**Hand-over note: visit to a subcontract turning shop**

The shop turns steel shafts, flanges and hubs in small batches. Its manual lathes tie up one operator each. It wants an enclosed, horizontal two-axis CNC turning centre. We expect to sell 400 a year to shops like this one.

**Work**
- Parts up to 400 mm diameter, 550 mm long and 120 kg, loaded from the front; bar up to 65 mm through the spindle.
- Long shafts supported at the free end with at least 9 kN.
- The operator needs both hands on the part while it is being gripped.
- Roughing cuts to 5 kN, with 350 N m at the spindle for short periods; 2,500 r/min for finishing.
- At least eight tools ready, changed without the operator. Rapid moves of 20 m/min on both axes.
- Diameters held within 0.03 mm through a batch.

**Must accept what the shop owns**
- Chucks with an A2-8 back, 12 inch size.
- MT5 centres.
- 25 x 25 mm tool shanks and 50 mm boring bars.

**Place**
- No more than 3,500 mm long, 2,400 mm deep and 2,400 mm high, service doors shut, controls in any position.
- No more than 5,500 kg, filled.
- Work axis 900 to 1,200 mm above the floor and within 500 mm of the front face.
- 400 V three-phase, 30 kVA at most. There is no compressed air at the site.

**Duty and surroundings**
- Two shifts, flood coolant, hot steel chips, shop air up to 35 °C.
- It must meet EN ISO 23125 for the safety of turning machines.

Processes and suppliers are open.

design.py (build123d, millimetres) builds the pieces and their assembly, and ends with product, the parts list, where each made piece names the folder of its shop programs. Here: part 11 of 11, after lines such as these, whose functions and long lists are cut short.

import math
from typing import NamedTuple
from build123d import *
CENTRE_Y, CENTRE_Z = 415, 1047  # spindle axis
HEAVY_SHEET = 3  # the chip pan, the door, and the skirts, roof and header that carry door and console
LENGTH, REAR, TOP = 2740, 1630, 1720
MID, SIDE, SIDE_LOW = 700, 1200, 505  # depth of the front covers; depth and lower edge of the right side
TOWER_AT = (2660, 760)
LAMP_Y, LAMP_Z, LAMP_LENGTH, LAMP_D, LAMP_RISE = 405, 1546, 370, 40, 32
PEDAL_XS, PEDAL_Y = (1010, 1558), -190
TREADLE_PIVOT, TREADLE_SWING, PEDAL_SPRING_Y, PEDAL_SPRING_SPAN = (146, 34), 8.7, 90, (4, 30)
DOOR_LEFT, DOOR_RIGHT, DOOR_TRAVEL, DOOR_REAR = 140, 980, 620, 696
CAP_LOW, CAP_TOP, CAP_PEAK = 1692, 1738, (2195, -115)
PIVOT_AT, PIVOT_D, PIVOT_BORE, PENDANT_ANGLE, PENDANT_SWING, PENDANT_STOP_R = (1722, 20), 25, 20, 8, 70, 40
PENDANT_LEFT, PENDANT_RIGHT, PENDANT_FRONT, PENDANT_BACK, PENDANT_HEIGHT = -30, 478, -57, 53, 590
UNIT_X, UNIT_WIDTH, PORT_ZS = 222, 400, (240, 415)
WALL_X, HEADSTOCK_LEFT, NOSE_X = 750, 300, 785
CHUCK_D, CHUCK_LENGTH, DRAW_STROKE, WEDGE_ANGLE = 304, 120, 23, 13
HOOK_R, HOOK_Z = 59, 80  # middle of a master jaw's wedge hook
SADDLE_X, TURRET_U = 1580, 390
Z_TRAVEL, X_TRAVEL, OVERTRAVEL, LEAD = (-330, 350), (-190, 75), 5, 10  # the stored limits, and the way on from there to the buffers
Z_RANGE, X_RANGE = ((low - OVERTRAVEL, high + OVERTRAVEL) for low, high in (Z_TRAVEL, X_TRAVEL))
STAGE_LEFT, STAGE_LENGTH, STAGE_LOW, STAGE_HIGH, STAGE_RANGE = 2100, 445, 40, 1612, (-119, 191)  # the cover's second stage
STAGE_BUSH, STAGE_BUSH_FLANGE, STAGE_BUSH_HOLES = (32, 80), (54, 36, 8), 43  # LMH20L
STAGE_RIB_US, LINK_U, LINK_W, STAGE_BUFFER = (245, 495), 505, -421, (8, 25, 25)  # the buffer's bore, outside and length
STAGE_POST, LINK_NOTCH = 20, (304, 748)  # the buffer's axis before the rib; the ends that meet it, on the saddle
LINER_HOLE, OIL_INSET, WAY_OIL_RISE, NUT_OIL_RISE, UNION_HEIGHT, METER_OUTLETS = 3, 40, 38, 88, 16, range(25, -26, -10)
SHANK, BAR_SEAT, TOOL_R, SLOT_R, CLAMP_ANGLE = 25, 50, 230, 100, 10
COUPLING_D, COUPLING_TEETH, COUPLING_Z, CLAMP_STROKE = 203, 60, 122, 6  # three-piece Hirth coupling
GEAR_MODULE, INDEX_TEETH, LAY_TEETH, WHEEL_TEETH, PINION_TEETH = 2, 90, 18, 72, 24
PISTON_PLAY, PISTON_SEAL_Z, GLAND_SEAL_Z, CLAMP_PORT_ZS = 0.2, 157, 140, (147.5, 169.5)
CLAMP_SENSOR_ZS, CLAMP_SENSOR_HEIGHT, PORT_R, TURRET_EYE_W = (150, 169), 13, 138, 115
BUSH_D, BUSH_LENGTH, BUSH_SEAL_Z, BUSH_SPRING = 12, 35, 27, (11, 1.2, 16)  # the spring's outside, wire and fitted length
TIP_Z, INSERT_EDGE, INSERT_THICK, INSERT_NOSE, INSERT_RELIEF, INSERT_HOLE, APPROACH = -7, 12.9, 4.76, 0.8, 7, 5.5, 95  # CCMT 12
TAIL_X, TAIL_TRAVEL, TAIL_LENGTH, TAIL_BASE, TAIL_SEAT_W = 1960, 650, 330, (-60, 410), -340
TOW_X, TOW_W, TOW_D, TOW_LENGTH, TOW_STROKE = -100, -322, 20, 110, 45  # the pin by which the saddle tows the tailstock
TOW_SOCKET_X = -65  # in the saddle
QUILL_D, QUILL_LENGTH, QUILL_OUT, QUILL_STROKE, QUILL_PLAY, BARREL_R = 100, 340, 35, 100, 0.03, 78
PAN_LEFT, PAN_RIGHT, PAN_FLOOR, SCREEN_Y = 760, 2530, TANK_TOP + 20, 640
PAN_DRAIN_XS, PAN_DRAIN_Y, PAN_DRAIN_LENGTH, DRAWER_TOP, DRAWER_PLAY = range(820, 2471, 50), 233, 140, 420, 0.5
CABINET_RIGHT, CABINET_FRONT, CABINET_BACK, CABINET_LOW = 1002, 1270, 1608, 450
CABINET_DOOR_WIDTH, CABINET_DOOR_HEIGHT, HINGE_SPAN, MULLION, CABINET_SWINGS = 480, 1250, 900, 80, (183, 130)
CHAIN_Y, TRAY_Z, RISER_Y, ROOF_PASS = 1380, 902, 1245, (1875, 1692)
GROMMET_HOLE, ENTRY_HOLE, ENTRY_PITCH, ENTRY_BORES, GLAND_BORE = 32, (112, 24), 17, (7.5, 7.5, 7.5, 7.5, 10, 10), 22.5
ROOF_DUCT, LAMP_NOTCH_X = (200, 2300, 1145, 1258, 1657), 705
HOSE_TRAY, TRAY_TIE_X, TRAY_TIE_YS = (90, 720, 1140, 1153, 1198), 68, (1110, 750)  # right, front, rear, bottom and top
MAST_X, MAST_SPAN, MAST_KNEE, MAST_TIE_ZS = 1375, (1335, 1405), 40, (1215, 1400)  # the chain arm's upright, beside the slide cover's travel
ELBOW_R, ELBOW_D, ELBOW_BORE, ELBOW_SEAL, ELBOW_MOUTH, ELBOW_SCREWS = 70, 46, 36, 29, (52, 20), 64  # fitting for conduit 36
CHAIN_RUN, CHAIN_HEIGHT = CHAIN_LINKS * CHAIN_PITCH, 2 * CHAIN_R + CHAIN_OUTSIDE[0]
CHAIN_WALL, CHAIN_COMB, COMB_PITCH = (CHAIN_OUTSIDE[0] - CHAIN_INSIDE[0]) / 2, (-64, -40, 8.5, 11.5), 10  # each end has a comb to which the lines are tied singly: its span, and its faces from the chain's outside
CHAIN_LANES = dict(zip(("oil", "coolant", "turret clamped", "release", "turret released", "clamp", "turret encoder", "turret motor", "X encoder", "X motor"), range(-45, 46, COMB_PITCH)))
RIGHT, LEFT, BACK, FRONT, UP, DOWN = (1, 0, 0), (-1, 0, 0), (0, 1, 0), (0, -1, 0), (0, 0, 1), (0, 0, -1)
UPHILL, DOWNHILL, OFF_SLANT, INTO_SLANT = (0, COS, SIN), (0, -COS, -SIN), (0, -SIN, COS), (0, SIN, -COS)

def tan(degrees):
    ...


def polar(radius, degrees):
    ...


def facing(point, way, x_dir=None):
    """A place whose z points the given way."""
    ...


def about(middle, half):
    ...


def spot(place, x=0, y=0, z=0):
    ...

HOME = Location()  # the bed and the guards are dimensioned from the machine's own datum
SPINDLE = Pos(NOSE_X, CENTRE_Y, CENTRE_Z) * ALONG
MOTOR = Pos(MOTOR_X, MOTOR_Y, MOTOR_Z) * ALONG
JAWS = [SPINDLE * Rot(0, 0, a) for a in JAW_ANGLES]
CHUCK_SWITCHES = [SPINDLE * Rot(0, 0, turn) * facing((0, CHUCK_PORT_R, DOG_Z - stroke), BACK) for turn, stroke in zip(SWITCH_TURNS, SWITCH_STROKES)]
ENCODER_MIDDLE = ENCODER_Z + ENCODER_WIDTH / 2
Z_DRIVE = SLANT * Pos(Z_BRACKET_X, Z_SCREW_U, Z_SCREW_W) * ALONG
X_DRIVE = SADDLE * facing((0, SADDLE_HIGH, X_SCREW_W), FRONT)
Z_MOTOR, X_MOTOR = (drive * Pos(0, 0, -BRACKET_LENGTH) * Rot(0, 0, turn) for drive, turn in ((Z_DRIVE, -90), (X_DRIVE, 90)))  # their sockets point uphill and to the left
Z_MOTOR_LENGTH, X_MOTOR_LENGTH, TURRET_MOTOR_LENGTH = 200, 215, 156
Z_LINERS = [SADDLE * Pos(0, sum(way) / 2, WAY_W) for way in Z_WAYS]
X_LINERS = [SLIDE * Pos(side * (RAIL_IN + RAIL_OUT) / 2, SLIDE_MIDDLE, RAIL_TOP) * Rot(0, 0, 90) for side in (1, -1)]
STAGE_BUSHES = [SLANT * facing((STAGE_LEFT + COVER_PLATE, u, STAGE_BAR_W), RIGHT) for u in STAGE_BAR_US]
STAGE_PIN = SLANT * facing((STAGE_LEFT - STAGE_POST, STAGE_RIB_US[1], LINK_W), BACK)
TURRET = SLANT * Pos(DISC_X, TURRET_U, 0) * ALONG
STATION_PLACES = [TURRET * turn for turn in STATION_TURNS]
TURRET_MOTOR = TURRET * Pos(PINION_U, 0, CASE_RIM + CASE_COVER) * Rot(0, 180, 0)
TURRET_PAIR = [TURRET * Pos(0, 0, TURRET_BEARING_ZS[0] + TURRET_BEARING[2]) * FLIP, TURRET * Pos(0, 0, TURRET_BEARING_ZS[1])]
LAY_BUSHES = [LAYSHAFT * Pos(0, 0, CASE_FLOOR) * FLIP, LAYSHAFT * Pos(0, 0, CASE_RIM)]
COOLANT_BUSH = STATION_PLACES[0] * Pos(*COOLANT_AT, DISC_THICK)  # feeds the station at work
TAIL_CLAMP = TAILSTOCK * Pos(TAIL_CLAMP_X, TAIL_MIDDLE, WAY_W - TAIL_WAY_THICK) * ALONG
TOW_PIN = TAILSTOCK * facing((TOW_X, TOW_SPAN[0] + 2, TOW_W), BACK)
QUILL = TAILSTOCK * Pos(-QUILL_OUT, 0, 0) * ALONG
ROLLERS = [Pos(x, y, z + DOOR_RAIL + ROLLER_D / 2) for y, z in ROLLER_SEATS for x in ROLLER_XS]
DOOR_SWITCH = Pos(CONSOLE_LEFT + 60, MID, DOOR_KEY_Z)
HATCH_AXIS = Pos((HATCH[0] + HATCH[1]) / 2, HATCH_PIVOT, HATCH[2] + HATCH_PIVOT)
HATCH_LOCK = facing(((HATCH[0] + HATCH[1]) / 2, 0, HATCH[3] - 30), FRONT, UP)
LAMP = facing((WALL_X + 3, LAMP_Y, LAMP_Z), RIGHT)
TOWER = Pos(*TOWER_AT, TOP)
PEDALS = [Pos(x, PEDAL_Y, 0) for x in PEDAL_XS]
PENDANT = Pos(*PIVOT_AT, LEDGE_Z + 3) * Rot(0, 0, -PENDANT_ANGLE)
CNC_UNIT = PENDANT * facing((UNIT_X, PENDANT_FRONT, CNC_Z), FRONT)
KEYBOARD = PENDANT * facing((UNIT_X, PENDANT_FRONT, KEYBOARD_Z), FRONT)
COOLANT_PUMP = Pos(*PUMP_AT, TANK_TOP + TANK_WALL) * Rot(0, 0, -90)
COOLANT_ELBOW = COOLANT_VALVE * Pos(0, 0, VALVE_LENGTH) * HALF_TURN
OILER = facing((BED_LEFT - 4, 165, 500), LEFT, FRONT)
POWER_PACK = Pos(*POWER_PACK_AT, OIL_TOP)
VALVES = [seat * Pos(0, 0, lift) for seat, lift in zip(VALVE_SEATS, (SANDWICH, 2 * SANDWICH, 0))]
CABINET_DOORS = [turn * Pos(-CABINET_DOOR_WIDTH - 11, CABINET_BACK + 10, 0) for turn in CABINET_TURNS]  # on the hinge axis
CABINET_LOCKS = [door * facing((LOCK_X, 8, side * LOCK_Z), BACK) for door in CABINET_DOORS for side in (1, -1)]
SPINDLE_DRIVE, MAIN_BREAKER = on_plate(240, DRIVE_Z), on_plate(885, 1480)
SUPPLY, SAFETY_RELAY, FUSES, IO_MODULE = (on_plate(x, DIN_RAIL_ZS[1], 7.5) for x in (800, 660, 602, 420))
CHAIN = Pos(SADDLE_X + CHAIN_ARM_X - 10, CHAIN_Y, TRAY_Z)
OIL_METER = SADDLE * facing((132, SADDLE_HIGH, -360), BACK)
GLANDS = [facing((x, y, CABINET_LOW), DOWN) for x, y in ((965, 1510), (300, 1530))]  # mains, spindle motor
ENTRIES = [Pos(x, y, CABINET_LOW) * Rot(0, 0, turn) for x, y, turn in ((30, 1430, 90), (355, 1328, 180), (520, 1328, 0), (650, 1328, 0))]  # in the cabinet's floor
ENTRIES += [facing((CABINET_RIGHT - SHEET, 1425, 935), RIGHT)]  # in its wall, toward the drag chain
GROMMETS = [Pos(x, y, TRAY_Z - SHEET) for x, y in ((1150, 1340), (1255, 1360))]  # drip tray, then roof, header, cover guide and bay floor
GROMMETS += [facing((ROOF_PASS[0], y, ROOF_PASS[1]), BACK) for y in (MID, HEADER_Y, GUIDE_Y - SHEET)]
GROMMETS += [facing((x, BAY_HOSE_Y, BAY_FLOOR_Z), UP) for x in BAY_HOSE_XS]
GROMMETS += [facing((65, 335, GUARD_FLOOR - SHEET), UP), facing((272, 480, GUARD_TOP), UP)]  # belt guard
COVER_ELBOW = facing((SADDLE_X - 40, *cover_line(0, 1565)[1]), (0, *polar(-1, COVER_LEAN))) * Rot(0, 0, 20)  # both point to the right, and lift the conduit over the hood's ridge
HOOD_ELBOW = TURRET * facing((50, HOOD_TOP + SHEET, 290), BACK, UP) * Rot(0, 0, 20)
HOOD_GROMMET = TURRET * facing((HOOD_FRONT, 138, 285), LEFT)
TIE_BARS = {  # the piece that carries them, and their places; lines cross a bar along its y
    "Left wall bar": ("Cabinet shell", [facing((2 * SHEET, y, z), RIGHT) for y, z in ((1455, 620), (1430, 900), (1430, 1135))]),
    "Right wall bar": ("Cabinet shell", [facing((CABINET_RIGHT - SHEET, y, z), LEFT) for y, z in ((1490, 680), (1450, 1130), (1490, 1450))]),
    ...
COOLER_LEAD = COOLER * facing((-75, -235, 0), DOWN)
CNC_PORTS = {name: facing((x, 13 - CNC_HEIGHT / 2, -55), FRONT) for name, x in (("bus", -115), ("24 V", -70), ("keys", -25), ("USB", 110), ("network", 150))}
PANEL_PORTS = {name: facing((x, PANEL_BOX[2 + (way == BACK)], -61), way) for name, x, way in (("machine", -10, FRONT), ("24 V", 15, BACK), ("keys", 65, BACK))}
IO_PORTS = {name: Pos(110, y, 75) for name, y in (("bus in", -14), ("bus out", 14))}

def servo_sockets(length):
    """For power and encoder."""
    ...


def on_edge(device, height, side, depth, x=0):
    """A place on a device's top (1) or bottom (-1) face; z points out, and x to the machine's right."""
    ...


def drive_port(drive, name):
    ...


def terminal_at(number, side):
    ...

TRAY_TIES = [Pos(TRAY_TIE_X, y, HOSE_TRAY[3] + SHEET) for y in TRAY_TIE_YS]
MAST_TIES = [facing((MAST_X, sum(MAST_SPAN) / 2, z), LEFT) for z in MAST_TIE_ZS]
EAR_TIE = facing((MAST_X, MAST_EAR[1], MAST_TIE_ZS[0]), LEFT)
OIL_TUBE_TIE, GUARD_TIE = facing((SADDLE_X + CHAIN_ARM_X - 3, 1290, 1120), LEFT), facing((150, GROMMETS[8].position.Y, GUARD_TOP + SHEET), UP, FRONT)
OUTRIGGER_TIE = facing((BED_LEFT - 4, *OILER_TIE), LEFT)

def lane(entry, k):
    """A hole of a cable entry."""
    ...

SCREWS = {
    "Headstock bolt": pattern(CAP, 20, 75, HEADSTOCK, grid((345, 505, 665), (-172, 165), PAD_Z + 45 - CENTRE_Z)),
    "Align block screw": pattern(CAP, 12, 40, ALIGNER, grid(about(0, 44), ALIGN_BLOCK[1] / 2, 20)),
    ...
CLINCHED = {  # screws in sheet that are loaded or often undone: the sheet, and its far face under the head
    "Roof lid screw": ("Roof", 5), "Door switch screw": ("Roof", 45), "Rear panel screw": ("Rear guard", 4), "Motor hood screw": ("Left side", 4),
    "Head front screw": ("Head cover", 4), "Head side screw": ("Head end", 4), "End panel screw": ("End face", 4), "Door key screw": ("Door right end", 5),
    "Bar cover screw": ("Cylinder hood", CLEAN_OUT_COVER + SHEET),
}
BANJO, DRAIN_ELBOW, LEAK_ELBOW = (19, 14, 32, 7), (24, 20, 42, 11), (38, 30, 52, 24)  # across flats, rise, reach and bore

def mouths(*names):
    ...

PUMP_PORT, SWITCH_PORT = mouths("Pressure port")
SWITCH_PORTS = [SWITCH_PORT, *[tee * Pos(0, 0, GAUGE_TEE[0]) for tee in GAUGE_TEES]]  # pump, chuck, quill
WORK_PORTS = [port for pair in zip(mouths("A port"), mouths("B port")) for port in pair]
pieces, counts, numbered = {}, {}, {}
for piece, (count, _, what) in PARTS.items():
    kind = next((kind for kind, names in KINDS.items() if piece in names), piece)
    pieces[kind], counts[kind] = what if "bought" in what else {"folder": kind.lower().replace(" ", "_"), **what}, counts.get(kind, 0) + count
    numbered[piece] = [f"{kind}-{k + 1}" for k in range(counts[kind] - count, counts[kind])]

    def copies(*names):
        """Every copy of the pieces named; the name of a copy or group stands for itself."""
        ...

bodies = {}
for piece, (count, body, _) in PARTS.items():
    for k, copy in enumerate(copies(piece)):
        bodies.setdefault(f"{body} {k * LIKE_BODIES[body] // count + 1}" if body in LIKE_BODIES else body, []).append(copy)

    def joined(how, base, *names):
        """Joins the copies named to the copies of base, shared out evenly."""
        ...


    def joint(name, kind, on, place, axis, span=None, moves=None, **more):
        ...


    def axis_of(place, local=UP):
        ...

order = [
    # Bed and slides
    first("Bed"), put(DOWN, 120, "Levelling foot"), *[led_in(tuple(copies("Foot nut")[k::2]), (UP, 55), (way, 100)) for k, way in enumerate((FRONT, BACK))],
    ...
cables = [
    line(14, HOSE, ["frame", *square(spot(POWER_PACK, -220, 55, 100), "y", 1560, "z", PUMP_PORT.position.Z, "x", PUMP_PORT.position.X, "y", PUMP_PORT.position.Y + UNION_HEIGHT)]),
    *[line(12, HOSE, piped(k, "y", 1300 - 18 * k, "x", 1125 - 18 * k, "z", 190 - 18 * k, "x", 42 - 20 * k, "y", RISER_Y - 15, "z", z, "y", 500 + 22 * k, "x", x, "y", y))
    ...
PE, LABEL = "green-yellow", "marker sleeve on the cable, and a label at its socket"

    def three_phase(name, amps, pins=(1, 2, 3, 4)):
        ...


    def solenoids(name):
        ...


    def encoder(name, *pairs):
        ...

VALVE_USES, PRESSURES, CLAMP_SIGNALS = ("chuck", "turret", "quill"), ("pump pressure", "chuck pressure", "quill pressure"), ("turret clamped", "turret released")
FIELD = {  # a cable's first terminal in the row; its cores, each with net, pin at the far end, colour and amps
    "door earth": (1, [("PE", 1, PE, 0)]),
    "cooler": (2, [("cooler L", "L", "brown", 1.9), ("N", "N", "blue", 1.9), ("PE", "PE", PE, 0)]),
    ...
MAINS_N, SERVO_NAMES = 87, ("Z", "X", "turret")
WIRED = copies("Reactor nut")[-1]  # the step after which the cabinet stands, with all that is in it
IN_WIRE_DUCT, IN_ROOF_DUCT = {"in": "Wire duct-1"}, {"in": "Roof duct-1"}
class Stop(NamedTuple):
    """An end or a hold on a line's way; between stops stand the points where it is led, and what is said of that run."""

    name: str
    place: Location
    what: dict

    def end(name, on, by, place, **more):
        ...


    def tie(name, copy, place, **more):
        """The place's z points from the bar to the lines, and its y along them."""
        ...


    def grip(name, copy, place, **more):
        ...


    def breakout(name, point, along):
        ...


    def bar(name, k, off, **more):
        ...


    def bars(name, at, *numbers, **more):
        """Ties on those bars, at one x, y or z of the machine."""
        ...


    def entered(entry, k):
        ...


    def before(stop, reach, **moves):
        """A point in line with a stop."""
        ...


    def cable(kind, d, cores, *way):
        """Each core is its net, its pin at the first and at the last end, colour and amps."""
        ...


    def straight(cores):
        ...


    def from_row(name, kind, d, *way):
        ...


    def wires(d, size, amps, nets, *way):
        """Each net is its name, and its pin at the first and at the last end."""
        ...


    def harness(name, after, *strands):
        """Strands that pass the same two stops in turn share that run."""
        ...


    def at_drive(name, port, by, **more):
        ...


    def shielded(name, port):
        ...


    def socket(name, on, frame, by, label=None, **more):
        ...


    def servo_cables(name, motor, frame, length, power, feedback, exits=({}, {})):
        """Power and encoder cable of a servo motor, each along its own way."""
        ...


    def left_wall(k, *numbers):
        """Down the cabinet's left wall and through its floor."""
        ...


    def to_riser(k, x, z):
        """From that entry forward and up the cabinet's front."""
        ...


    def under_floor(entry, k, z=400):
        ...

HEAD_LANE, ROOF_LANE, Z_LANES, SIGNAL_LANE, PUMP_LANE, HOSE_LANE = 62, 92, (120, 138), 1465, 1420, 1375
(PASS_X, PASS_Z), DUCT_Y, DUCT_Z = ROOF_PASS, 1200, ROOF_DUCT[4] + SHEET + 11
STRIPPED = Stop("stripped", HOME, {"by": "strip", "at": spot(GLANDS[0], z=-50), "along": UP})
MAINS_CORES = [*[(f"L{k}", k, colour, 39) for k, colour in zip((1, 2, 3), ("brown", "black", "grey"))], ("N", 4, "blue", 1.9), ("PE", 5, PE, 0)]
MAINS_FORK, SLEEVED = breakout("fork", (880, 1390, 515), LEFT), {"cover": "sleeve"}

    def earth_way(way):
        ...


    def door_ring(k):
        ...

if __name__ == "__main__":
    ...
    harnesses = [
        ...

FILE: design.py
        harness("Mains", WIRED,
                cable("5x16 cable", GLAND_BORE, straight(MAINS_CORES), Stop("shop", HOME, {"by": "open", "at": (GLANDS[0].position.X, REAR + 900, 12), "out": FRONT}),
                      spot(GLANDS[0], z=CABINET_LOW - 12), grip("gland", "Mains gland-1", GLANDS[0] * Pos(0, 0, 20)), STRIPPED),
                *[wires(7.3, f"16 mm2 {colour}", amps, [(net, pin, 2 * pin - 1)], STRIPPED, SLEEVED,
                        *[item for stop in bars("Right wall bar", 1510, 0, 1, 2) for item in (stop, SLEEVED)], (974, 1510, 1630), (885, 1335, 1630),
                        end("main breaker", "Main breaker-1", "ferrule", on_edge(MAIN_BREAKER, 130, 1, 35), pins={str(2 * k + 1): spot(on_edge(MAIN_BREAKER, 130, 1, 35), 25 * (k - 1)) for k in range(3)}))
                  for net, pin, colour, amps in MAINS_CORES[:3]],
                wires(7.3, "16 mm2 blue", 1.9, [("N", 4, 1)], STRIPPED, SLEEVED, (960, 1480, 545), MAINS_FORK, SLEEVED, (745, 1328, 515), end("neutral", "Terminal row-1", "ferrule", terminal_at(MAINS_N, -1))),
                wires(7.3, f"16 mm2 {PE}", 0, [("PE", 5, 1)], STRIPPED, MAINS_FORK, (850, 1311, 515), earth_way(2))),
        harness("Bed earth", WIRED, wires(7.3, f"16 mm2 {PE}", 0, [("PE", 1, 1)], earth_way(4), (818, 1311, 495), (660, 1328, 500), *under_floor(3, 3, 330), (700, 1226, 330),
                                          end("bed", "Bed-1", "ring M8", facing(SCREWS["Earth screw"].places[0].position, LEFT), row=BACK))),
        harness("Left door earth", "Hinge door leaf-4", wires(4.8, f"6 mm2 {PE}", 0, [("PE", 1, 1)], end("row", "Terminal row-1", "ferrule", terminal_at(FIELD["door earth"][0], -1)),
                (205, 1328, 550), (24, 1522, 550), *bars("Left wall bar", 1522, 0), (40, 1530, 850), (89, 1600, 850), door_ring(0))),
        harness("Right door earth", "Hinge door leaf-4", wires(4.8, f"6 mm2 {PE}", 0, [("PE", 1, 1)], earth_way(3),
                (834, 1311, 535), (930, 1400, 570), (980, 1555, 590), *bars("Right wall bar", 1555, 0), (965, 1560, 850), (913, 1600, 850), door_ring(1))),
        harness("Cooler", WIRED, from_row("cooler", "3x1.5 cable", 8, (218, 1328, 525), (25, 1497, 525), *bars("Left wall bar", 1497, 0), *bars("Left wall bar", 1474, 1), (45, 1480, 950), (70, 1515, 965),
                                          end("cooler", "Cabinet cooler-1", "lead", COOLER_LEAD))),

        # Spindle and Z motors
        harness("Spindle motor", WIRED, cable(
            "4x16 screened cable", 22, [(net, net.split()[-1], *rest) for net, *rest in three_phase("spindle", 37)],
            at_drive("spindle", "motor", "ferrule", pins={pin: spot(drive_port(SPINDLE_DRIVE, "motor"), 15 * (k - 1.5)) for k, pin in enumerate(("U", "V", "W", "PE"))}), shielded("spindle", "motor"),
            grip("gland", "Mains gland-2", GLANDS[1] * Pos(0, 0, 20)), (300, 1530, 270), (242, 1250, 270), bar("Bed end bar", 2, 35), (242, 1010, 560), (38, 900, 640),
            socket("spindle power", "Spindle motor case-1", MOTOR, "M40 4"))),
        harness("Spindle fan", WIRED, from_row("fan", "4x1.5 cable", 9, (240, 1328, 505), (30, 1472, 505), *under_floor(0, 5, 300), (248, 1180, 300), bar("Bed end bar", 2, -10), (248, 990, 520), (79, 860, 619),
                                               socket("spindle fan", "Spindle motor case-1", MOTOR, "M12 power 4"))),
        harness("Spindle motor encoder", WIRED, cable(
            "10x0.14 twisted-pair screened cable", 7, straight(encoder("motor", "A", "B", "R", "temperature")), at_drive("spindle", "encoder", "D-sub 15", fitted_in_place=True), shielded("spindle", "encoder"),
            (205, 1523, 1060), (25, 1421, 1010), *left_wall(2, 1, 0), (30, 1421, 320), (249, 1170, 290), bar("Bed end bar", 2, -45), (249, 960, 490), (79, 860, 661),
            socket("spindle encoder", "Spindle motor case-1", MOTOR, "M17 12"))),
        *[harness(f"Z {name}", WIRED, strand) for name, strand in zip(("motor", "encoder"), servo_cables("Z", "Z motor case-1", Z_MOTOR, Z_MOTOR_LENGTH, *[
            [before(at_drive("Z", port, ""), 0, z=z), (26, lane(ENTRIES[0], k).position.Y, z), *left_wall(k, 2, 1, 0), *to_riser(k, x, low), *bars("Riser bar", x, 0, 1), (x, RISER_Y, high), *bars("Z motor bar", high, 0),
             spot(Z_MOTOR * place, z=225)] for port, k, z, x, low, high, place in zip(("motor", "encoder"), (4, 3), (1195, 1210), Z_LANES, (355, 370), (1012, 992), servo_sockets(Z_MOTOR_LENGTH))]))],
    ]

    # Along the drag chain to saddle and turret; each line has its own lane, and is tied singly at both ends
    def chained(y):
        x, seat = sum(CHAIN_COMB[:2]) / 2, CHAIN_COMB[3]
        return [tie(f"fixed end at {y}", "Drag chain-1", CHAIN * facing((x, y, seat), UP, FRONT)), {"chain": True, "in": "Drag chain-1"},
                tie(f"moving end at {y}", "Chain bracket-1", CHAIN * facing((x, y, CHAIN_HEIGHT - seat), DOWN, BACK))]

    def to_chain(name, port, k, y):
        """Across the cabinet, down its right wall and out."""
        hole, z = lane(ENTRIES[4], k).position, 1190 if name == "X" else 1205
        return [before(at_drive(name, port, ""), 0, z=z), (978, hole.Y, z), *bars("Right wall bar", hole.Y, 1), (915, hole.Y, 1020), (915, hole.Y, hole.Z), entered(4, k), *chained(y)]

    def in_elbow(elbow):
        return [spot(elbow, ELBOW_R - x, 0, z) for x, z in (polar(ELBOW_R, angle) for angle in (30, 60))]

    def through_tray(k, x, y):
        return [spot(GROMMETS[k], x, y, z) for z in (-15, 20)]

    def in_hood(*points):
        return [spot(TURRET, *point) for point in points]

    MAST = [tie(f"mast {k + 1}", "Chain arm-1", place) for k, place in enumerate(MAST_TIES)]
    ELBOWS = (("cover", "Cover elbow", COVER_ELBOW, {}), ("hood", "Hood elbow", HOOD_ELBOW, {"after": "@turret hood"}))
    MOUTHS = [grip(f"{name} mouth", *copies(piece), elbow * facing((ELBOW_R + ELBOW_MOUTH[1] / 2, 0, ELBOW_R), RIGHT), **when) for name, piece, elbow, when in ELBOWS]
    SEALS = [grip(f"{name} seal", *copies(piece), elbow * Pos(0, 0, 1.5), **when) for name, piece, elbow, when in ELBOWS]
    TO_TURRET = [*MAST, (MAST_X - 15, 1370, 1590), spot(COVER_ELBOW, z=-120), SEALS[0], *in_elbow(COVER_ELBOW), MOUTHS[0],
                 {"cover": "conduit 36"}, spot(COVER_ELBOW, 290, 0, ELBOW_R), spot(HOOD_ELBOW, 290, 0, ELBOW_R), MOUTHS[1], *in_elbow(HOOD_ELBOW)[::-1], SEALS[1]]

    harnesses += [
        harness("X axis", WIRED, *servo_cables("X", "X motor case-1", X_MOTOR, X_MOTOR_LENGTH, *[
            [*to_chain("X", port, k, CHAIN_LANES[f"X {port}"]), tie("ear", "Chain arm-1", EAR_TIE)] for port, k in (("motor", 5), ("encoder", 3))])),
        harness(
            "Turret", WIRED,
            *servo_cables("turret", "Turret motor case-1", TURRET_MOTOR, TURRET_MOTOR_LENGTH, *[
                [*to_chain("turret", port, k, CHAIN_LANES[f"turret {port}"]), *TO_TURRET, *in_hood((u, 122, 295)), bar("Hood bar", 0, u - 86, after="@turret hood")] for port, k, u in (("motor", 4, 110), ("encoder", 2, 70))],
                ({"exit": LEFT}, {"exit": axis_of(TURRET * Rot(0, 50, 0), DOWN)})),
            *[from_row(name, "3x0.34 chain cable", 5.5, (765 + 20 * k, 1328, 545), (978, 1425, 560), *bars("Right wall bar", 1425 + 10 * k, 0), (950, 1385 + 15 * k, 935), entered(4, k),
                       (1270, 1386 + 8 * k, 918), *chained(CHAIN_LANES[name]), *TO_TURRET, *in_hood((50, 140, 280), (60, 160, 205)),
                       end(name, f"Clamp sensor-{k + 1}", "M8 3", place * Pos(0, 0, CLAMP_SENSOR_HEIGHT), keyed=LABEL, exit=axis_of(TURRET * Rot(0, 70, 0))))
              for k, (name, place) in enumerate(zip(CLAMP_SIGNALS, mouths("Clamp sensor")))],
            *[cable("hydraulic hose 10x4", 10, None, end(f"{name} port", union, "fitting", port * Pos(0, 0, UNION_HEIGHT)), before(Stop("", port, {}), 0, y=1295 - 20 * k), (1255, 1295 - 20 * k, 810), *through_tray(1, 0, 5.5 - 11 * k),
                    (1290, 1372 - 15 * k, 960), *chained(CHAIN_LANES[name]), *TO_TURRET, *in_hood((55, 130, 285), (235, 90, z + 20), (235, 0, z)),
                    end(f"{name} union", f"Clamp union-{k + 1}", "fitting", place * Pos(0, 0, UNION_HEIGHT)))
              for k, (name, union, port, place, z) in enumerate(zip(("clamp", "release"), copies("Manifold union")[5:], WORK_PORTS[4:], mouths("Clamp port"), CLAMP_PORT_ZS))],
            cable("coolant hose 12x8", 12, None, end("coolant pump", "Drain elbow-3", "fitting", COOLANT_ELBOW * facing((DRAIN_ELBOW[2], 2, DRAIN_ELBOW[1]), RIGHT), after="@coolant tank"),
                  (2700, 790, 295), (2600, 750, 310), (2503, 840, 320), (2505, 1130, 335), (2505, 1223, 420), *bars("Corner bar", 2505, 0, after="@rear corner"), (2505, 1300, 877), *bars("Tray bar", HOSE_LANE, 5, 4, 3, 2), (1240, 1385, 840), (1150, 1345, 840), *through_tray(0, 0, 3),
                  (1190, 1343, 975), *chained(CHAIN_LANES["coolant"]), *TO_TURRET, *in_hood((50, 138, 288)), spot(HOOD_GROMMET), *in_hood((-110, 145, 270), (-126, 160, 165)),
                  end("coolant union", copies("Coolant union")[0], "fitting", mouths("Coolant port")[0] * Pos(0, 0, UNION_HEIGHT), after="@turret hood"))),
    ]

    # Oiler, pedals and the hydraulic unit
    def to_tray(y, *numbers):
        """Under the cabinet, up its right side and on under the drip tray."""
        return [*bars("Floor bar", y, 1, 2), (1035, y, 420), *bars("Outer wall bar", y, 0, 1), *([(1030, y, 872), *bars("Tray bar", y, *numbers)] if numbers else [])]

    OILER_WAY = [tie("outrigger", "Outrigger-1", OUTRIGGER_TIE), (255, 245, 200), *bars("Bed end bar", 190, 0, 1), (248, 1255, 215), (340, 1243, 360), *bars("Bed back bar", 360, 0)]
    VALVE_UNITS = [("Solenoid valve-1", VALVES[0]), ("Solenoid valve-2", VALVES[2]), ("Quill valve-1", VALVES[1])]
    SWITCH_PLUGS = [end(name, f"Pressure switch-{k + 1}", "M12 4", port * Pos(0, 0, 64), keyed=LABEL, exit=UP) for k, (name, port) in enumerate(zip(PRESSURES, SWITCH_PORTS))]
    oiler_cable = from_row("oiler", "4x0.75 cable", 6.5, *under_floor(2, 3, 360), *OILER_WAY[::-1], (240, 277, 460), (225, 277, 590), (196, 277, 750), socket("oiler", "Way oiler-1", OILER, "M12 4", exit=BACK))

    def valve_plug(name, k, y, rise, way):
        """Each valve has a double plug, form A to EN 175301-803: its cable is moulded into the rear solenoid's plug, and a link goes on to the front one's."""
        copy, valve = VALVE_UNITS[k]
        return end(f"{VALVE_USES[k]} {name}", copy, "mould", facing(tuple(valve.position + Vector(0, y, rise)), way))

    harnesses += [
        harness("Oiler", copies("Oiler screw")[-1], oiler_cable, cable(
            "PA hose 4x2.5", 4, None, end("oil meter", "Oil meter-1", "fitting", OIL_METER * Pos(0, 0, 30)), (1690, 1290, 1128), (1520, 1295, 1082), tie("arm", "Chain arm-1", OIL_TUBE_TIE),
            (1485, 1295, 1155), (1415, 1300, 1145), (1405, 1330, 1124),
            *chained(CHAIN_LANES["oil"])[::-1], (1180, 1333, 945), *through_tray(0, 0, -7)[::-1], (1130, 1345, 868), *bars("Tray bar", 1355, 0), (1035, 1362, 870), *to_tray(1365)[::-1], (620, 1290, 365),
            *OILER_WAY[::-1], (245, 277, 460), (225, 277, 580), (196, 280, 650), socket("oil outlet", "Way oiler-1", OILER, "fitting"))),
        harness("Pedals", "Pedal spring-2", *[
            from_row(name, "3x1.5 rubber cable", 9.5, *under_floor(2, 4 + k, 285), (800, 1245, 285), *bars("Bed back bar", 285, 1), (1130, 1245, 285), (1130, 1235, 6), (x + 120 - 120 * k, 900, 6), (x + 120 - 120 * k, 300, 6), (x, 130, 6),
                     end(name, f"Pedal hood-{k + 1}", "lead", PEDALS[k] * facing((0, 215, 12), BACK))) for k, (name, x) in enumerate(zip(("chuck pedal", "quill pedal"), PEDAL_XS))]),
        harness("Valves and pressure switches", WIRED,
                *[from_row(f"{name} valve", "4x0.75 cable", 6.5, *under_floor(2, k), (620, SIGNAL_LANE - 15, 400), *to_tray(SIGNAL_LANE, *range(1 + (k > 0))), valve_plug("valve", k, 55, 83, UP))
                  for k, name in enumerate(VALVE_USES)],
                *[from_row(plug.name, "2x0.75 cable", 6.5, *under_floor(3, k), (690, SIGNAL_LANE - 15, 405), *to_tray(SIGNAL_LANE, *range(1 + (k > 1))), before(plug, 22, z=860), plug) for k, plug in enumerate(SWITCH_PLUGS)]),
        *[harness(f"{name.title()} valve link", WIRED, cable("3x0.75 cable", 5, straight(solenoids(name)[1:]), valve_plug("rear plug", k, 40, 70, FRONT), spot(VALVE_UNITS[k][1], z=82), valve_plug("front plug", k, -40, 70, BACK)))
          for k, name in enumerate(VALVE_USES)],
        harness("Pumps", WIRED,
                from_row("pack", "4x1.5 cable", 9, *under_floor(3, 4, 365), (700, PUMP_LANE, 375), *to_tray(PUMP_LANE, *range(4)), (1820, 1425, 875), (1820, 1440, 790), socket("power pack", "Power pack-1", POWER_PACK, "M12 power 4")),
                from_row("pump", "4x1.5 cable", 9, *under_floor(3, 5, 365), (715, PUMP_LANE, 375), *to_tray(PUMP_LANE, *range(6)), (2612, 1380, 878), (2612, 1222, 780), *bars("Corner bar", 2612, 0, after="@rear corner"),
                         socket("coolant pump", "Coolant pump-1", COOLANT_PUMP, "M12 power 4", exit=UP, after="@coolant tank"))),
    ]

    # Up the cabinet's front to the headstock, and along the roof to lamp, door, tower and pendant
    TO_HEAD = [*bars("Riser bar", HEAD_LANE, 0, 1), (HEAD_LANE, RISER_Y, 1150), (TRAY_TIE_X, 1190, 1180), *[tie(f"tray {k + 1}", "Hose tray-1", place) for k, place in enumerate(TRAY_TIES)]]
    TO_ROOF = [*bars("Riser bar", ROOF_LANE, 0, 1, 2, 3), (ROOF_LANE, 1235, DUCT_Z), (ROOF_DUCT[0] + 40, DUCT_Y + 15, DUCT_Z), breakout("lamp fork", (LAMP_NOTCH_X - 80, DUCT_Y, DUCT_Z), RIGHT)]
    ALONG_ROOF = [*TO_ROOF, IN_ROOF_DUCT, breakout("tower fork", (PASS_X - 90, DUCT_Y, DUCT_Z), RIGHT)]
    TO_FRONT = [*ALONG_ROOF, (PASS_X, DUCT_Y, PASS_Z - 8), *[spot(grommet) for grommet in GROMMETS[4:1:-1]], breakout("door fork", (PASS_X, MID - 15, PASS_Z), FRONT)]
    COUPLERS = {"power": ("M17 8", (1820, 400, CAP_TOP - 28)), "bus": ("M12 4", (1785, 400, CAP_TOP - 28))}  # where the console parts from the roof

    def coupler(name, way, other):
        by, point = COUPLERS[name]
        return Stop(f"{name} coupler", HOME, {"by": by, "at": point, "out": way, "mates": f"{other}.{name} coupler", "after": "@console"})

    def leftward(k, y, x):
        return [*under_floor(1, k), *bars("Floor bar", y, 0), (x, y - 15, 420), (x, RISER_Y, 420)]

    def in_pendant(*points):
        return [spot(PENDANT, *point) for point in points]

    def cnc_port(name, by, **more):
        return end(f"CNC {name}", "CNC unit-1", by, CNC_UNIT * CNC_PORTS[name], **more)

    def panel_port(name, by, **more):
        return end(f"panel {name}", "Operator panel-1", by, KEYBOARD * PANEL_PORTS[name], **more)

    DOWN_PIVOT = [*bars("Cap bar", 1740, 1), {"cover": "braid"}, (*PIVOT_AT, CAP_TOP - 10), *in_pendant((0, 0, 570), (0, 0, 400)), bar("Pendant bar", 0, -65)]
    PIVOTED = copies("Pivot screw")[-1]

    harnesses += [
        harness("Headstock", copies("Left side screw")[-1],
                *[from_row(name, "3x0.5 screened cable", 6.5, *leftward(1 - k, 1350, HEAD_LANE), *TO_HEAD, (TRAY_TIE_X, 620, 1205), *way, end(name, f"Chuck switch-{k + 1}", "M12 4", CHUCK_SWITCHES[k] * Pos(0, 0, 26), keyed=LABEL, exit=out))
                  for k, (name, way, out) in enumerate((("chuck open", [(40, 530, 1205), (-102, 500, 1200)], BACK), ("chuck gripping", [(30, 550, 1208), (-113, 555, 1205)], UP)))],
                cable("8x0.25 twisted-pair screened cable", 7, straight(encoder("spindle", "A", "B", "R")), at_drive("spindle", "spindle encoder", "D-sub 15", fitted_in_place=True), shielded("spindle", "spindle encoder"),
                      (150, 1523, 1085), (25, 1404, 1040), *left_wall(1, 1, 0), *to_riser(1, HEAD_LANE, 385), *TO_HEAD, (TRAY_TIE_X, 620, 1215), (75, 490, 1200),
                      tie("guard", "Rear belt guard-1", GUARD_TIE), spot(GROMMETS[8], -35, 0, 65), spot(GROMMETS[8], z=20), spot(GROMMETS[8], z=-32),
                      end("spindle encoder", "Encoder head-1", "lead", SPINDLE * facing((22, 108, ENCODER_MIDDLE + 7), RIGHT)))),
        harness("Roof", copies("Roof screw")[-1],
                from_row("pendant", "8x0.75 cable", 9, *leftward(5, 1322, ROOF_LANE), *TO_FRONT, *bars("Cap bar", 1850, 0, after="@console"), coupler("power", BACK, "Pendant")),
                cable("Cat5e screened cable", 6.5, None, end("IO module", "IO module-1", "RJ45", IO_MODULE * IO_PORTS["bus in"], fitted_in_place=True), (300, 1450, 810), (25, 1400, 760),
                      *left_wall(0, 0), *to_riser(0, ROOF_LANE, 400), *TO_FRONT, *bars("Cap bar", 1850, 0, after="@console"), coupler("bus", BACK, "Pendant")),
                from_row("door", "8x0.75 cable", 9, *leftward(4, 1322, ROOF_LANE), *TO_FRONT, (PASS_X, 615, PASS_Z - 8), socket("door switch", "Door switch-1", DOOR_SWITCH, "M23 8", exit=RIGHT, after=copies("Door switch screw")[-1])),
                from_row("lamp", "2x0.75 cable", 6.5, *leftward(3, 1322, ROOF_LANE), *TO_ROOF, (LAMP_NOTCH_X, DUCT_Y - 10, DUCT_Z + 10), *bars("Roof bar", LAMP_NOTCH_X, 2), (715, 965, 1660), (729, 900, LAMP_Z + 10), *bars("Bulkhead bar", LAMP_Z, 0),
                         socket("lamp", "Lamp body-1", LAMP, "M12 4", exit=BACK)),
                from_row("tower", "4x0.75 cable", 6.5, *leftward(2, 1322, ROOF_LANE), *ALONG_ROOF, (ROOF_DUCT[1], 1165, DUCT_Z), *bars("Roof bar", 1150, 0), (TOWER_AT[0], 1130, 1695), *bars("Roof bar", TOWER_AT[0], 1),
                         socket("tower", "Tower pole-1", TOWER, "M12 4", exit=BACK, after=copies("Tower screw")[-1]))),
        harness("Pendant", PIVOTED,
                cable("8x0.5 robot cable", 7.5, straight(FIELD["pendant"][1]), coupler("power", FRONT, "Roof"), *DOWN_PIVOT, *in_pendant((20, 20, 100), (212, 4, 100)), panel_port("machine", "pluggable 5.08 8", fitted_in_place=True)),
                cable("Cat5e robot cable", 6, None, coupler("bus", FRONT, "Roof"), *DOWN_PIVOT, *in_pendant((15, 25, 150), (107, 12, 150)), cnc_port("bus", "RJ45", fitted_in_place=True))),

        harness("CNC supply", PIVOTED, cable("3x0.75 cable", 6, straight([("+24C", 1, "brown", 1.9), ("0V", 2, "blue", 1.9), ("PE", 3, PE, 0)]), panel_port("24 V", "pluggable 5.08 3"), cnc_port("24 V", "pluggable 5.08 3"))),
        harness("Panel link", PIVOTED, cable("Cat5e patch cable", 4, None, panel_port("keys", "RJ45"), cnc_port("keys", "RJ45"))),
        harness("USB port", PIVOTED, cable("USB cable", 4, None, end("port", "Data port-1", "lead", PENDANT * facing((PENDANT_RIGHT - 15, 8, PORT_ZS[0] - 20), LEFT)), *in_pendant((332, 12, 220)), cnc_port("USB", "USB-A"))),
        harness("Network port", PIVOTED, cable("Cat5e patch cable", 4, None, end("port", "Data port-2", "lead", PENDANT * facing((PENDANT_RIGHT - 15, 8, PORT_ZS[1] - 20), LEFT)),
                                               *in_pendant((430, 12, 395), (430, 12, 255), (372, 8, 255)), cnc_port("network", "RJ45"))),
    ]

    JAW_STROKE = DRAW_STROKE * tan(WEDGE_ANGLE)
    TOW_Z = TAIL_X + TOW_X - SADDLE_X - TOW_SOCKET_X  # where the saddle picks up the parked tailstock
    PUSH_Z, PULL_Z = (side - SADDLE_X - end for side, end in zip(about(STAGE_PIN.position.X, STAGE_BUFFER[1] / 2), LINK_NOTCH))  # where the link meets the stage's buffer
    CUT_Z = -250  # the end of the cut

    product = {
        "name": "CNC horizontal turning centre",
        "yearly": 400,
        "pieces": pieces,
        "bodies": bodies,
        "joins": [
            *joined("glue", "Saddle", "Z liner", "Z strip-1"), *joined("glue", "Cross slide", "X liner", "X strip-1"), *joined("glue", "Wiper frame", "Cover wiper"),
            *[[f"{axis} strip-{k + 2}", f"{axis} {piece}", "glue"] for axis in "ZX" for k, piece in enumerate(("gib-1", "keeper-1", "keeper-2"))],
            *joined("glue", "Cabinet door", "Door seal-1"), *joined("glue", "Switch door", "Door seal-2"), *[join for name, (sheet, _) in CLINCHED.items() for join in joined("press", sheet, f"{name} nut")],
            *[[f"Grommet-{k + 1}", f"{sheet}-1", "press"] for k, sheet in enumerate(("Drip tray", "Drip tray", "Roof", "Header", "Cover guide", "Bay floor", "Bay floor", "Front belt guard", "Rear belt guard", "Turret hood"))],
            *joined("glue", "Z cover", "Cover pad", "Stage wiper"), *joined("glue", "Left apron", "Apron wiper-1"), *joined("glue", "Middle apron", "Apron wiper-2"), *joined("press", "Stage bar-2", "Stage stop"),
            *[[f"{axis} buffer-{k + 1}", f"{seat}-1", "press"] for axis, far in (("Z", "Bed"), ("X", "Saddle")) for k, seat in enumerate((f"{axis} motor bracket", far))],
            *joined("press", "X rail", "Rail plug"), *joined("press", "Saddle", "Saddle plug"),
            *joined("press", "Turret housing", "Piston pin", "Ring dowel", "Gear cover dowel", "Lay bush-1", "Turret bearing outer ring"), *joined("press", "Gear cover", "Lay bush-2"),
            *joined("press", "Quill", "Centre body"), *joined("press", "Quill ring", "Quill wiper"), *joined("press", "Tailstock base", "Tailstock dowel"),
            *joined("press", "Bed", "Headstock pin", "Z bracket dowel"), *joined("press", "Saddle", "X bracket dowel"), *joined("press", "Cross slide", "Turret dowel"),
            *joined("press", "Turret disc", "Disc dowel", "Holder dowel", "Holder pin", "Disc nozzle"),
            *[[nozzle, holder, "press"] for nozzle, holder in zip(copies("Coolant nozzle"), copies("Boring holder", "Facing holder"))],
            *joined("snap", "Head cover", "Blanking plug"), *joined("press", "Pendant shell", "Data port"),
            *joined("press", "End panel", "Recessed grip-1", "Recessed grip-2"), *joined("press", "Right side", "Recessed grip-3"),
            *joined("snap", "Cabinet floor", "Mains gland"), *joined("snap", "Wire duct", "Duct cover"),
            *joined("press", "Servo breaker-3", "Comb busbar-1"), *joined("press", "Circuit breaker-1", "Comb busbar-2"),  # pushed into the breakers' spring terminals
            *[join for name, (piece, _) in TIE_BARS.items() if piece != "Bed" for join in joined("weld", piece, name)],
            *joined("clamp", "Z coupling", "Z ball screw", "Z motor shaft"), *joined("clamp", "X coupling", "X ball screw", "X motor shaft"),
            *joined("snap", "DIN rail-1", "Circuit breaker", "Servo breaker", "Motor breaker", "Contactor"),
            *joined("snap", "DIN rail-2", "Power supply", "Fuse module", "Safety relay", "IO module", "Relay"), *joined("snap", "DIN rail-3", "Terminal row"),
            # MAG stitch welds on the guards, sealing welds on the tanks
            *joined("weld", "Cover stage", "Stage rib"), *joined("weld", "Turret hood", "Turret hood end", "Hood lug"),
            *joined("weld", "Front belt guard", "Guard lug-1", "Guard lug-2"), *joined("weld", "Rear belt guard", "Guard lug-3", "Guard lug-4"),
            *joined("weld", "Wiper flange", "Wiper frame"), *joined("weld", "Header", "Door keeper"), *joined("weld", "Roof", "Header", "Cover guide", "Roof duct"), *joined("weld", "Upper skirt", "Hatch lug", "Hatch keeper"),
            *joined("weld", "Motor hood", "Motor hood lid"), *joined("weld", "Head cover", "Head end"), *joined("weld", "End cover", "End face"),
            *joined("weld", "Cylinder hood", "Head side panel"), *joined("weld", "Screw cover", "Cover strip"),
            *joined("weld", "Door skin", "Door left end", "Door right end", "Door lip", "Window frame", "Roller hanger"), *joined("weld", "Upper skirt", "Sill keeper"),
            *joined("weld", "Bulkhead", "Bulkhead lip"), *joined("weld", "End wall", "Bay floor"), *joined("weld", "Chip drawer", "Chip drawer end"),
            *joined("weld", "Tank front", "Skirt stay"), *joined("weld", "Lower skirt", "Skirt stay"), *joined("weld", "Oil tank", "Clean out ring"),
            *joined("weld", "Console front", "Console side", "Console ledge", "Console niche", "Console soffit"), *joined("weld", "Console fascia", "Console soffit", "Console side", "Console top"),
            *joined("weld", "Pendant shell", "Pendant back", "Pendant end"), *joined("weld", "Chip pan", "Chip pan end", "Pan hook"),
            *joined("weld", "Tank floor", "Tank front", "Tank side", "Tank back"), *joined("weld", "Tank side", "Tank front", "Tank back", "Tank lid", "Tank screen", "Drain boss-1", "Drain boss-2", "Castor bracket-4"),
            *joined("weld", "Tank front", "Tank back", "Castor bracket-1", "Castor bracket-2", "Jack bracket"), *joined("weld", "Tank back", "Tank screen", "Castor bracket-3"),
            *joined("weld", "Jack bracket", "Jack nut-1"), *joined("weld", "Oil tank", "Oil tank end", "Oil tank baffle", "Oil tank rim", "Drain boss-3"), *joined("weld", "Oil tank rim", "Oil tank end"),
            *joined("weld", "Cabinet shell", "Cabinet top", "Cabinet floor", "Plate post", "Hinge frame leaf"),
            *joined("weld", "Cabinet door", "Hinge door leaf-1", "Hinge door leaf-2"), *joined("weld", "Switch door", "Hinge door leaf-3", "Hinge door leaf-4"),
        ],
        "joints": [
            joint("spindle", "hinge", "frame", SPINDLE, RIGHT),
            joint("spindle motor", "hinge", "frame", MOTOR, RIGHT),
            joint("draw tube", "slide", "spindle", SPINDLE, LEFT, (0, DRAW_STROKE)),
            *[joint(f"jaw {k + 1}", "slide", "spindle", jaw * Pos(115, 0, HOOK_Z), axis_of(jaw, LEFT), (0, JAW_STROKE)) for k, jaw in enumerate(JAWS)],
            joint("z axis", "slide", "frame", Z_LINERS[0], RIGHT, Z_RANGE, "saddle"),
            joint("z screw", "hinge", "frame", Z_DRIVE, RIGHT),
            joint("cover stage", "slide", "frame", STAGE_BUSHES[1] * Pos(0, 0, STAGE_BUSH[1] / 2), RIGHT, STAGE_RANGE),
            joint("x axis", "slide", "saddle", X_LINERS[0], UPHILL, X_RANGE, "cross slide"),
            joint("x screw", "hinge", "saddle", X_DRIVE, UPHILL),
            joint("turret clamp", "slide", "cross slide", TURRET * Pos(0, 0, COUPLING_Z), RIGHT, (0, CLAMP_STROKE)),
            joint("turret", "hinge", "cross slide", TURRET_PAIR[0], RIGHT, after={"turret clamp": CLAMP_STROKE}),
            joint("layshaft", "hinge", "cross slide", LAY_BUSHES[0], RIGHT),
            joint("turret motor", "hinge", "cross slide", TURRET_MOTOR, RIGHT),
            joint("tailstock", "slide", "frame", TAIL_CLAMP, LEFT, (0, TAIL_TRAVEL), holds_by=["Tailstock clamp-1", "Bed-1"]),
            joint("tow pin", "slide", "tailstock", TOW_PIN * Pos(0, 0, TOW_LENGTH / 2), UPHILL, (0, TOW_STROKE), holds_by=["Tow knob-1", "Tow block-1"]),
            joint("quill", "slide", "tailstock", QUILL, LEFT, (0, QUILL_STROKE)),
            joint("centre", "hinge", "quill", QUILL * Pos(0, 0, -35), RIGHT),
            joint("door", "slide", "frame", ROLLERS[2], RIGHT, (0, DOOR_TRAVEL)),
            joint("chip drawer", "slide", "frame", Pos(PAN_RIGHT - 100, PAN_DRAIN_Y, PAN_FLOOR + HEAVY_SHEET), RIGHT, (0, PAN_RIGHT - PAN_LEFT), comes_out=True, lifts_off=True),
            joint("pendant", "hinge", "frame", PENDANT, DOWN, (0, PENDANT_SWING), holds_by=["Pendant spring-1", "Console soffit-1"]),
            *[joint(f"treadle {k + 1}", "hinge", "frame", pedal * Pos(0, *TREADLE_PIVOT), RIGHT, (0, TREADLE_SWING)) for k, pedal in enumerate(PEDALS)],
            joint("hatch", "hinge", "frame", HATCH_AXIS, RIGHT, (0, 105), after={"hatch cam": 90}, holds_by="hand"),
            joint("hatch cam", "hinge", "hatch", HATCH_LOCK, BACK),
            *[joint(f"cabinet door {k + 1}", "hinge", "frame", door, axis_of(door), (0, CABINET_SWINGS[k]), after={f"cabinet cam {2 * k + n}": 90 for n in (1, 2)}) for k, door in enumerate(CABINET_DOORS)],
            *[joint(f"cabinet cam {k + 1}", "hinge", f"cabinet door {k // 2 + 1}", lock, BACK) for k, lock in enumerate(CABINET_LOCKS)],
        ],
        "stops": [
            *[{"joint": f"{axis.lower()} axis", "at": end, "between": [f"{axis} ball nut-1", f"{axis} buffer-{k + 1}"]} for axis, ends in (("Z", Z_RANGE), ("X", X_RANGE[::-1])) for k, end in enumerate(ends)],
            {"joint": "cover stage", "at": STAGE_RANGE[0], "between": ["Stage rib-1", "Stage stop-5"]},
            {"joint": "cover stage", "at": STAGE_RANGE[1], "between": ["Stage bush-2", "Stage stop-7"]},
            {"joint": "door", "at": 0, "between": ["Roller hanger-3", "Door stop-1"]},
            {"joint": "door", "at": DOOR_TRAVEL, "between": ["Door right end-1", "Console front-1"]},
            {"joint": "tailstock", "at": 0, "between": ["Tailstock base-1", copies("Tailstock stop")[1]]},
            {"joint": "tailstock", "at": TAIL_TRAVEL, "between": ["Tailstock base-1", copies("Tailstock stop")[0]]},
            *[{"joint": "tow pin", "at": end, "between": ["Tow knob-1", "Tow block-1"]} for end in (0, TOW_STROKE)],
            {"joint": "chip drawer", "at": 0, "between": ["Chip drawer end-1", "Chip pan end-1"]},
            *[{"joint": "pendant", "at": end, "between": copies("Pendant stop screw", "Console ledge")} for end in (0, PENDANT_SWING)],
            *[{"joint": f"treadle {k}", "at": end, "between": [f"Pedal treadle-{k}", f"Pedal base-{k}"]} for k in (1, 2) for end in (0, TREADLE_SWING)],
        ],
        "loops": [  # each jaw's hook runs in a slanted slot of the plunger
            {"between": ["draw tube", f"jaw {k + 1}"], "type": "slot", "at": list((jaw * Pos(HOOK_R, 0, HOOK_Z)).position), "axis": axis_of(jaw, BACK), "along": axis_of(jaw * Rot(0, -WEDGE_ANGLE, 0))}
            for k, jaw in enumerate(JAWS)
        ],
        "couples": [
            {"follows": "spindle motor", "drive": "spindle", "between": ["Motor pulley-1", "Spindle pulley-1"], "belt": "Belt-1"},
            {"follows": "z screw", "drive": "z axis", "ratio": -360 / LEAD, "between": ["Z ball screw-1", "Z ball nut-1"], "unit": True},
            {"follows": "x screw", "drive": "x axis", "ratio": -360 / LEAD, "between": ["X ball screw-1", "X ball nut-1"], "unit": True},
            {"follows": "layshaft", "drive": "turret", "ratio": -INDEX_TEETH / LAY_TEETH, "between": ["Layshaft-1", "Index gear-1"]},
            {"follows": "turret motor", "drive": "layshaft", "ratio": -WHEEL_TEETH / PINION_TEETH, "between": ["Motor pinion-1", "Lay wheel-1"]},
        ],
        "followers": [{"joint": "cover stage", "between": ["Stage buffer-1", "Stage link-1"], "pushed": True}],
        "drives": [
            {"joint": "spindle", "by": ["Spindle motor case-1", "Spindle motor rotor-1"], "rated": 325, "peak": 401, "speed": 18000, "brake": False},
            {"joint": "draw tube", "by": ["Chuck cylinder-1", "Chuck piston-1"], "rated": 55000, "peak": 59000, "speed": 22, "brake": False},
            {"joint": "z axis", "by": ["Z motor case-1", "Z motor shaft-1"], "rated": 8100, "peak": 24000, "speed": 500, "brake": False},
            {"joint": "x axis", "by": ["X motor case-1", "X motor shaft-1"], "rated": 4800, "peak": 14000, "speed": 400, "brake": True},
            {"joint": "turret", "by": ["Turret motor case-1", "Turret motor shaft-1"], "rated": 100, "peak": 300, "speed": 480, "brake": False},
            {"joint": "turret clamp", "by": ["Turret housing-1", "Clamp piston-1"], "rated": 53000, "peak": 53000, "speed": 25, "brake": False},
            {"joint": "quill", "by": ["Quill cylinder-1", "Quill rod-1"], "rated": 11000, "peak": 12400, "speed": 20, "brake": False},
        ],
        "tools": [
            {"on": "Chuck body-1", "at": [NOSE_X + CHUCK_LENGTH + 100, CENTRE_Y, CENTRE_Z], "payload_kg": 150},
            {"on": "Turret disc-1", "at": list((STATION_PLACES[0] * Pos(TOOL_R, 0, TIP_Z)).position), "payload_kg": 30},
        ],
        "springs": [
            {"copy": "Coolant spring-1", "from": ["cross slide", spot(COOLANT_BUSH, z=BUSH_LENGTH)], "to": ["cross slide", spot(COOLANT_BUSH, z=BUSH_LENGTH + BUSH_SPRING[2])]},
            *[{"copy": f"Pedal spring-{k + 1}", "from": ["frame", spot(pedal, 0, PEDAL_SPRING_Y, PEDAL_SPRING_SPAN[0])], "to": [f"treadle {k + 1}", spot(pedal, 0, PEDAL_SPRING_Y, PEDAL_SPRING_SPAN[1])]}
              for k, pedal in enumerate(PEDALS)],
        ],
        "cables": cables,
        "harnesses": harnesses,
        "fills": [{"in": "Oil tank-1", "of": "mineral oil", "litres": 40}, {"in": "Tank side-1", "of": "water", "litres": 130}],
        "order": [step for steps in order for step in steps],
        "show": [
            {"move": {"treadle 1": TREADLE_SWING, "draw tube": DRAW_STROKE / 2, "x axis": X_TRAVEL[1], "z axis": PUSH_Z}, "seconds": 0.4, "steady": True},
            {"move": {"z axis": TOW_Z, "cover stage": TOW_Z - PUSH_Z}, "seconds": 0.4, "steady": True},
            {"move": {"tow pin": TOW_STROKE}, "seconds": 0.2},
            {"move": {"z axis": TOW_Z - 330, "tailstock": 330}, "seconds": 0.8},
            {"move": {"tow pin": 0}, "seconds": 0.2},
            {"move": {"treadle 1": 0, "treadle 2": TREADLE_SWING, "turret clamp": CLAMP_STROKE}, "seconds": 0.2},
            {"move": {"turret": 144, "quill": QUILL_STROKE}, "seconds": 0.8},
            {"move": {"treadle 2": 0, "turret clamp": 0}, "seconds": 0.2},
            {"move": {"spindle": 360, "z axis": 0, "x axis": -110}, "seconds": 1, "steady": True},
            {"move": {"spindle": 585, "z axis": TOW_Z - PUSH_Z + PULL_Z}, "seconds": 0.5, "steady": True},
            {"move": {"spindle": 1080, "z axis": CUT_Z, "cover stage": CUT_Z - PULL_Z}, "seconds": 1.1, "steady": True},
            {"move": {"spindle": 1440, "x axis": X_TRAVEL[1], "z axis": 0}, "seconds": 0.8, "steady": True},
            {"move": {"door": DOOR_TRAVEL}, "seconds": 1},
        ],
        "tolerances": {"together": [["Tailstock body", "Tailstock base"]]},  # pinned once the quill is in line with the spindle
        "beside": copies("Pedal hood", "Pedal base", "Pedal treadle", "Pedal spring"),
        "spec": {
            "grams": 4700000,
            "size": [3185, None, None],
            "volts": 400,
            "watts": 26600,
            "work": [{"drive": "draw tube", "by": "fluid", "out": "jaw 1", "travel": 5.3, "newtons": 48000, "rated": 55000}],
            "loads": [
                *[{"on": "Turret disc-1", "newtons": 6000, "way": list(way), "at": spot(STATION_PLACES[0], TOOL_R)} for way in (OFF_SLANT, INTO_SLANT)],  # a roughing cut, with tools of either hand
                {"joint": "spindle", "newton_metres": 401},
                {"in": "Turret housing-1", "bar": 40},
                {"in": "Manifold-1", "bar": 40},
                {"on": "Quill-1", "newtons": 11000, "way": list(RIGHT), "at": spot(QUILL)},
            ],
            "flows": [{"of": "oil", "bar": 40, "in": spot(PUMP_PORT, z=UNION_HEIGHT - 2), "out": spot(WORK_PORTS[0], z=UNION_HEIGHT - 2), "bore": 5}],
            "mates": [["Spindle-1", "A2-8 nose"], ["Quill-1", "MT5 socket"]],
        },
    }
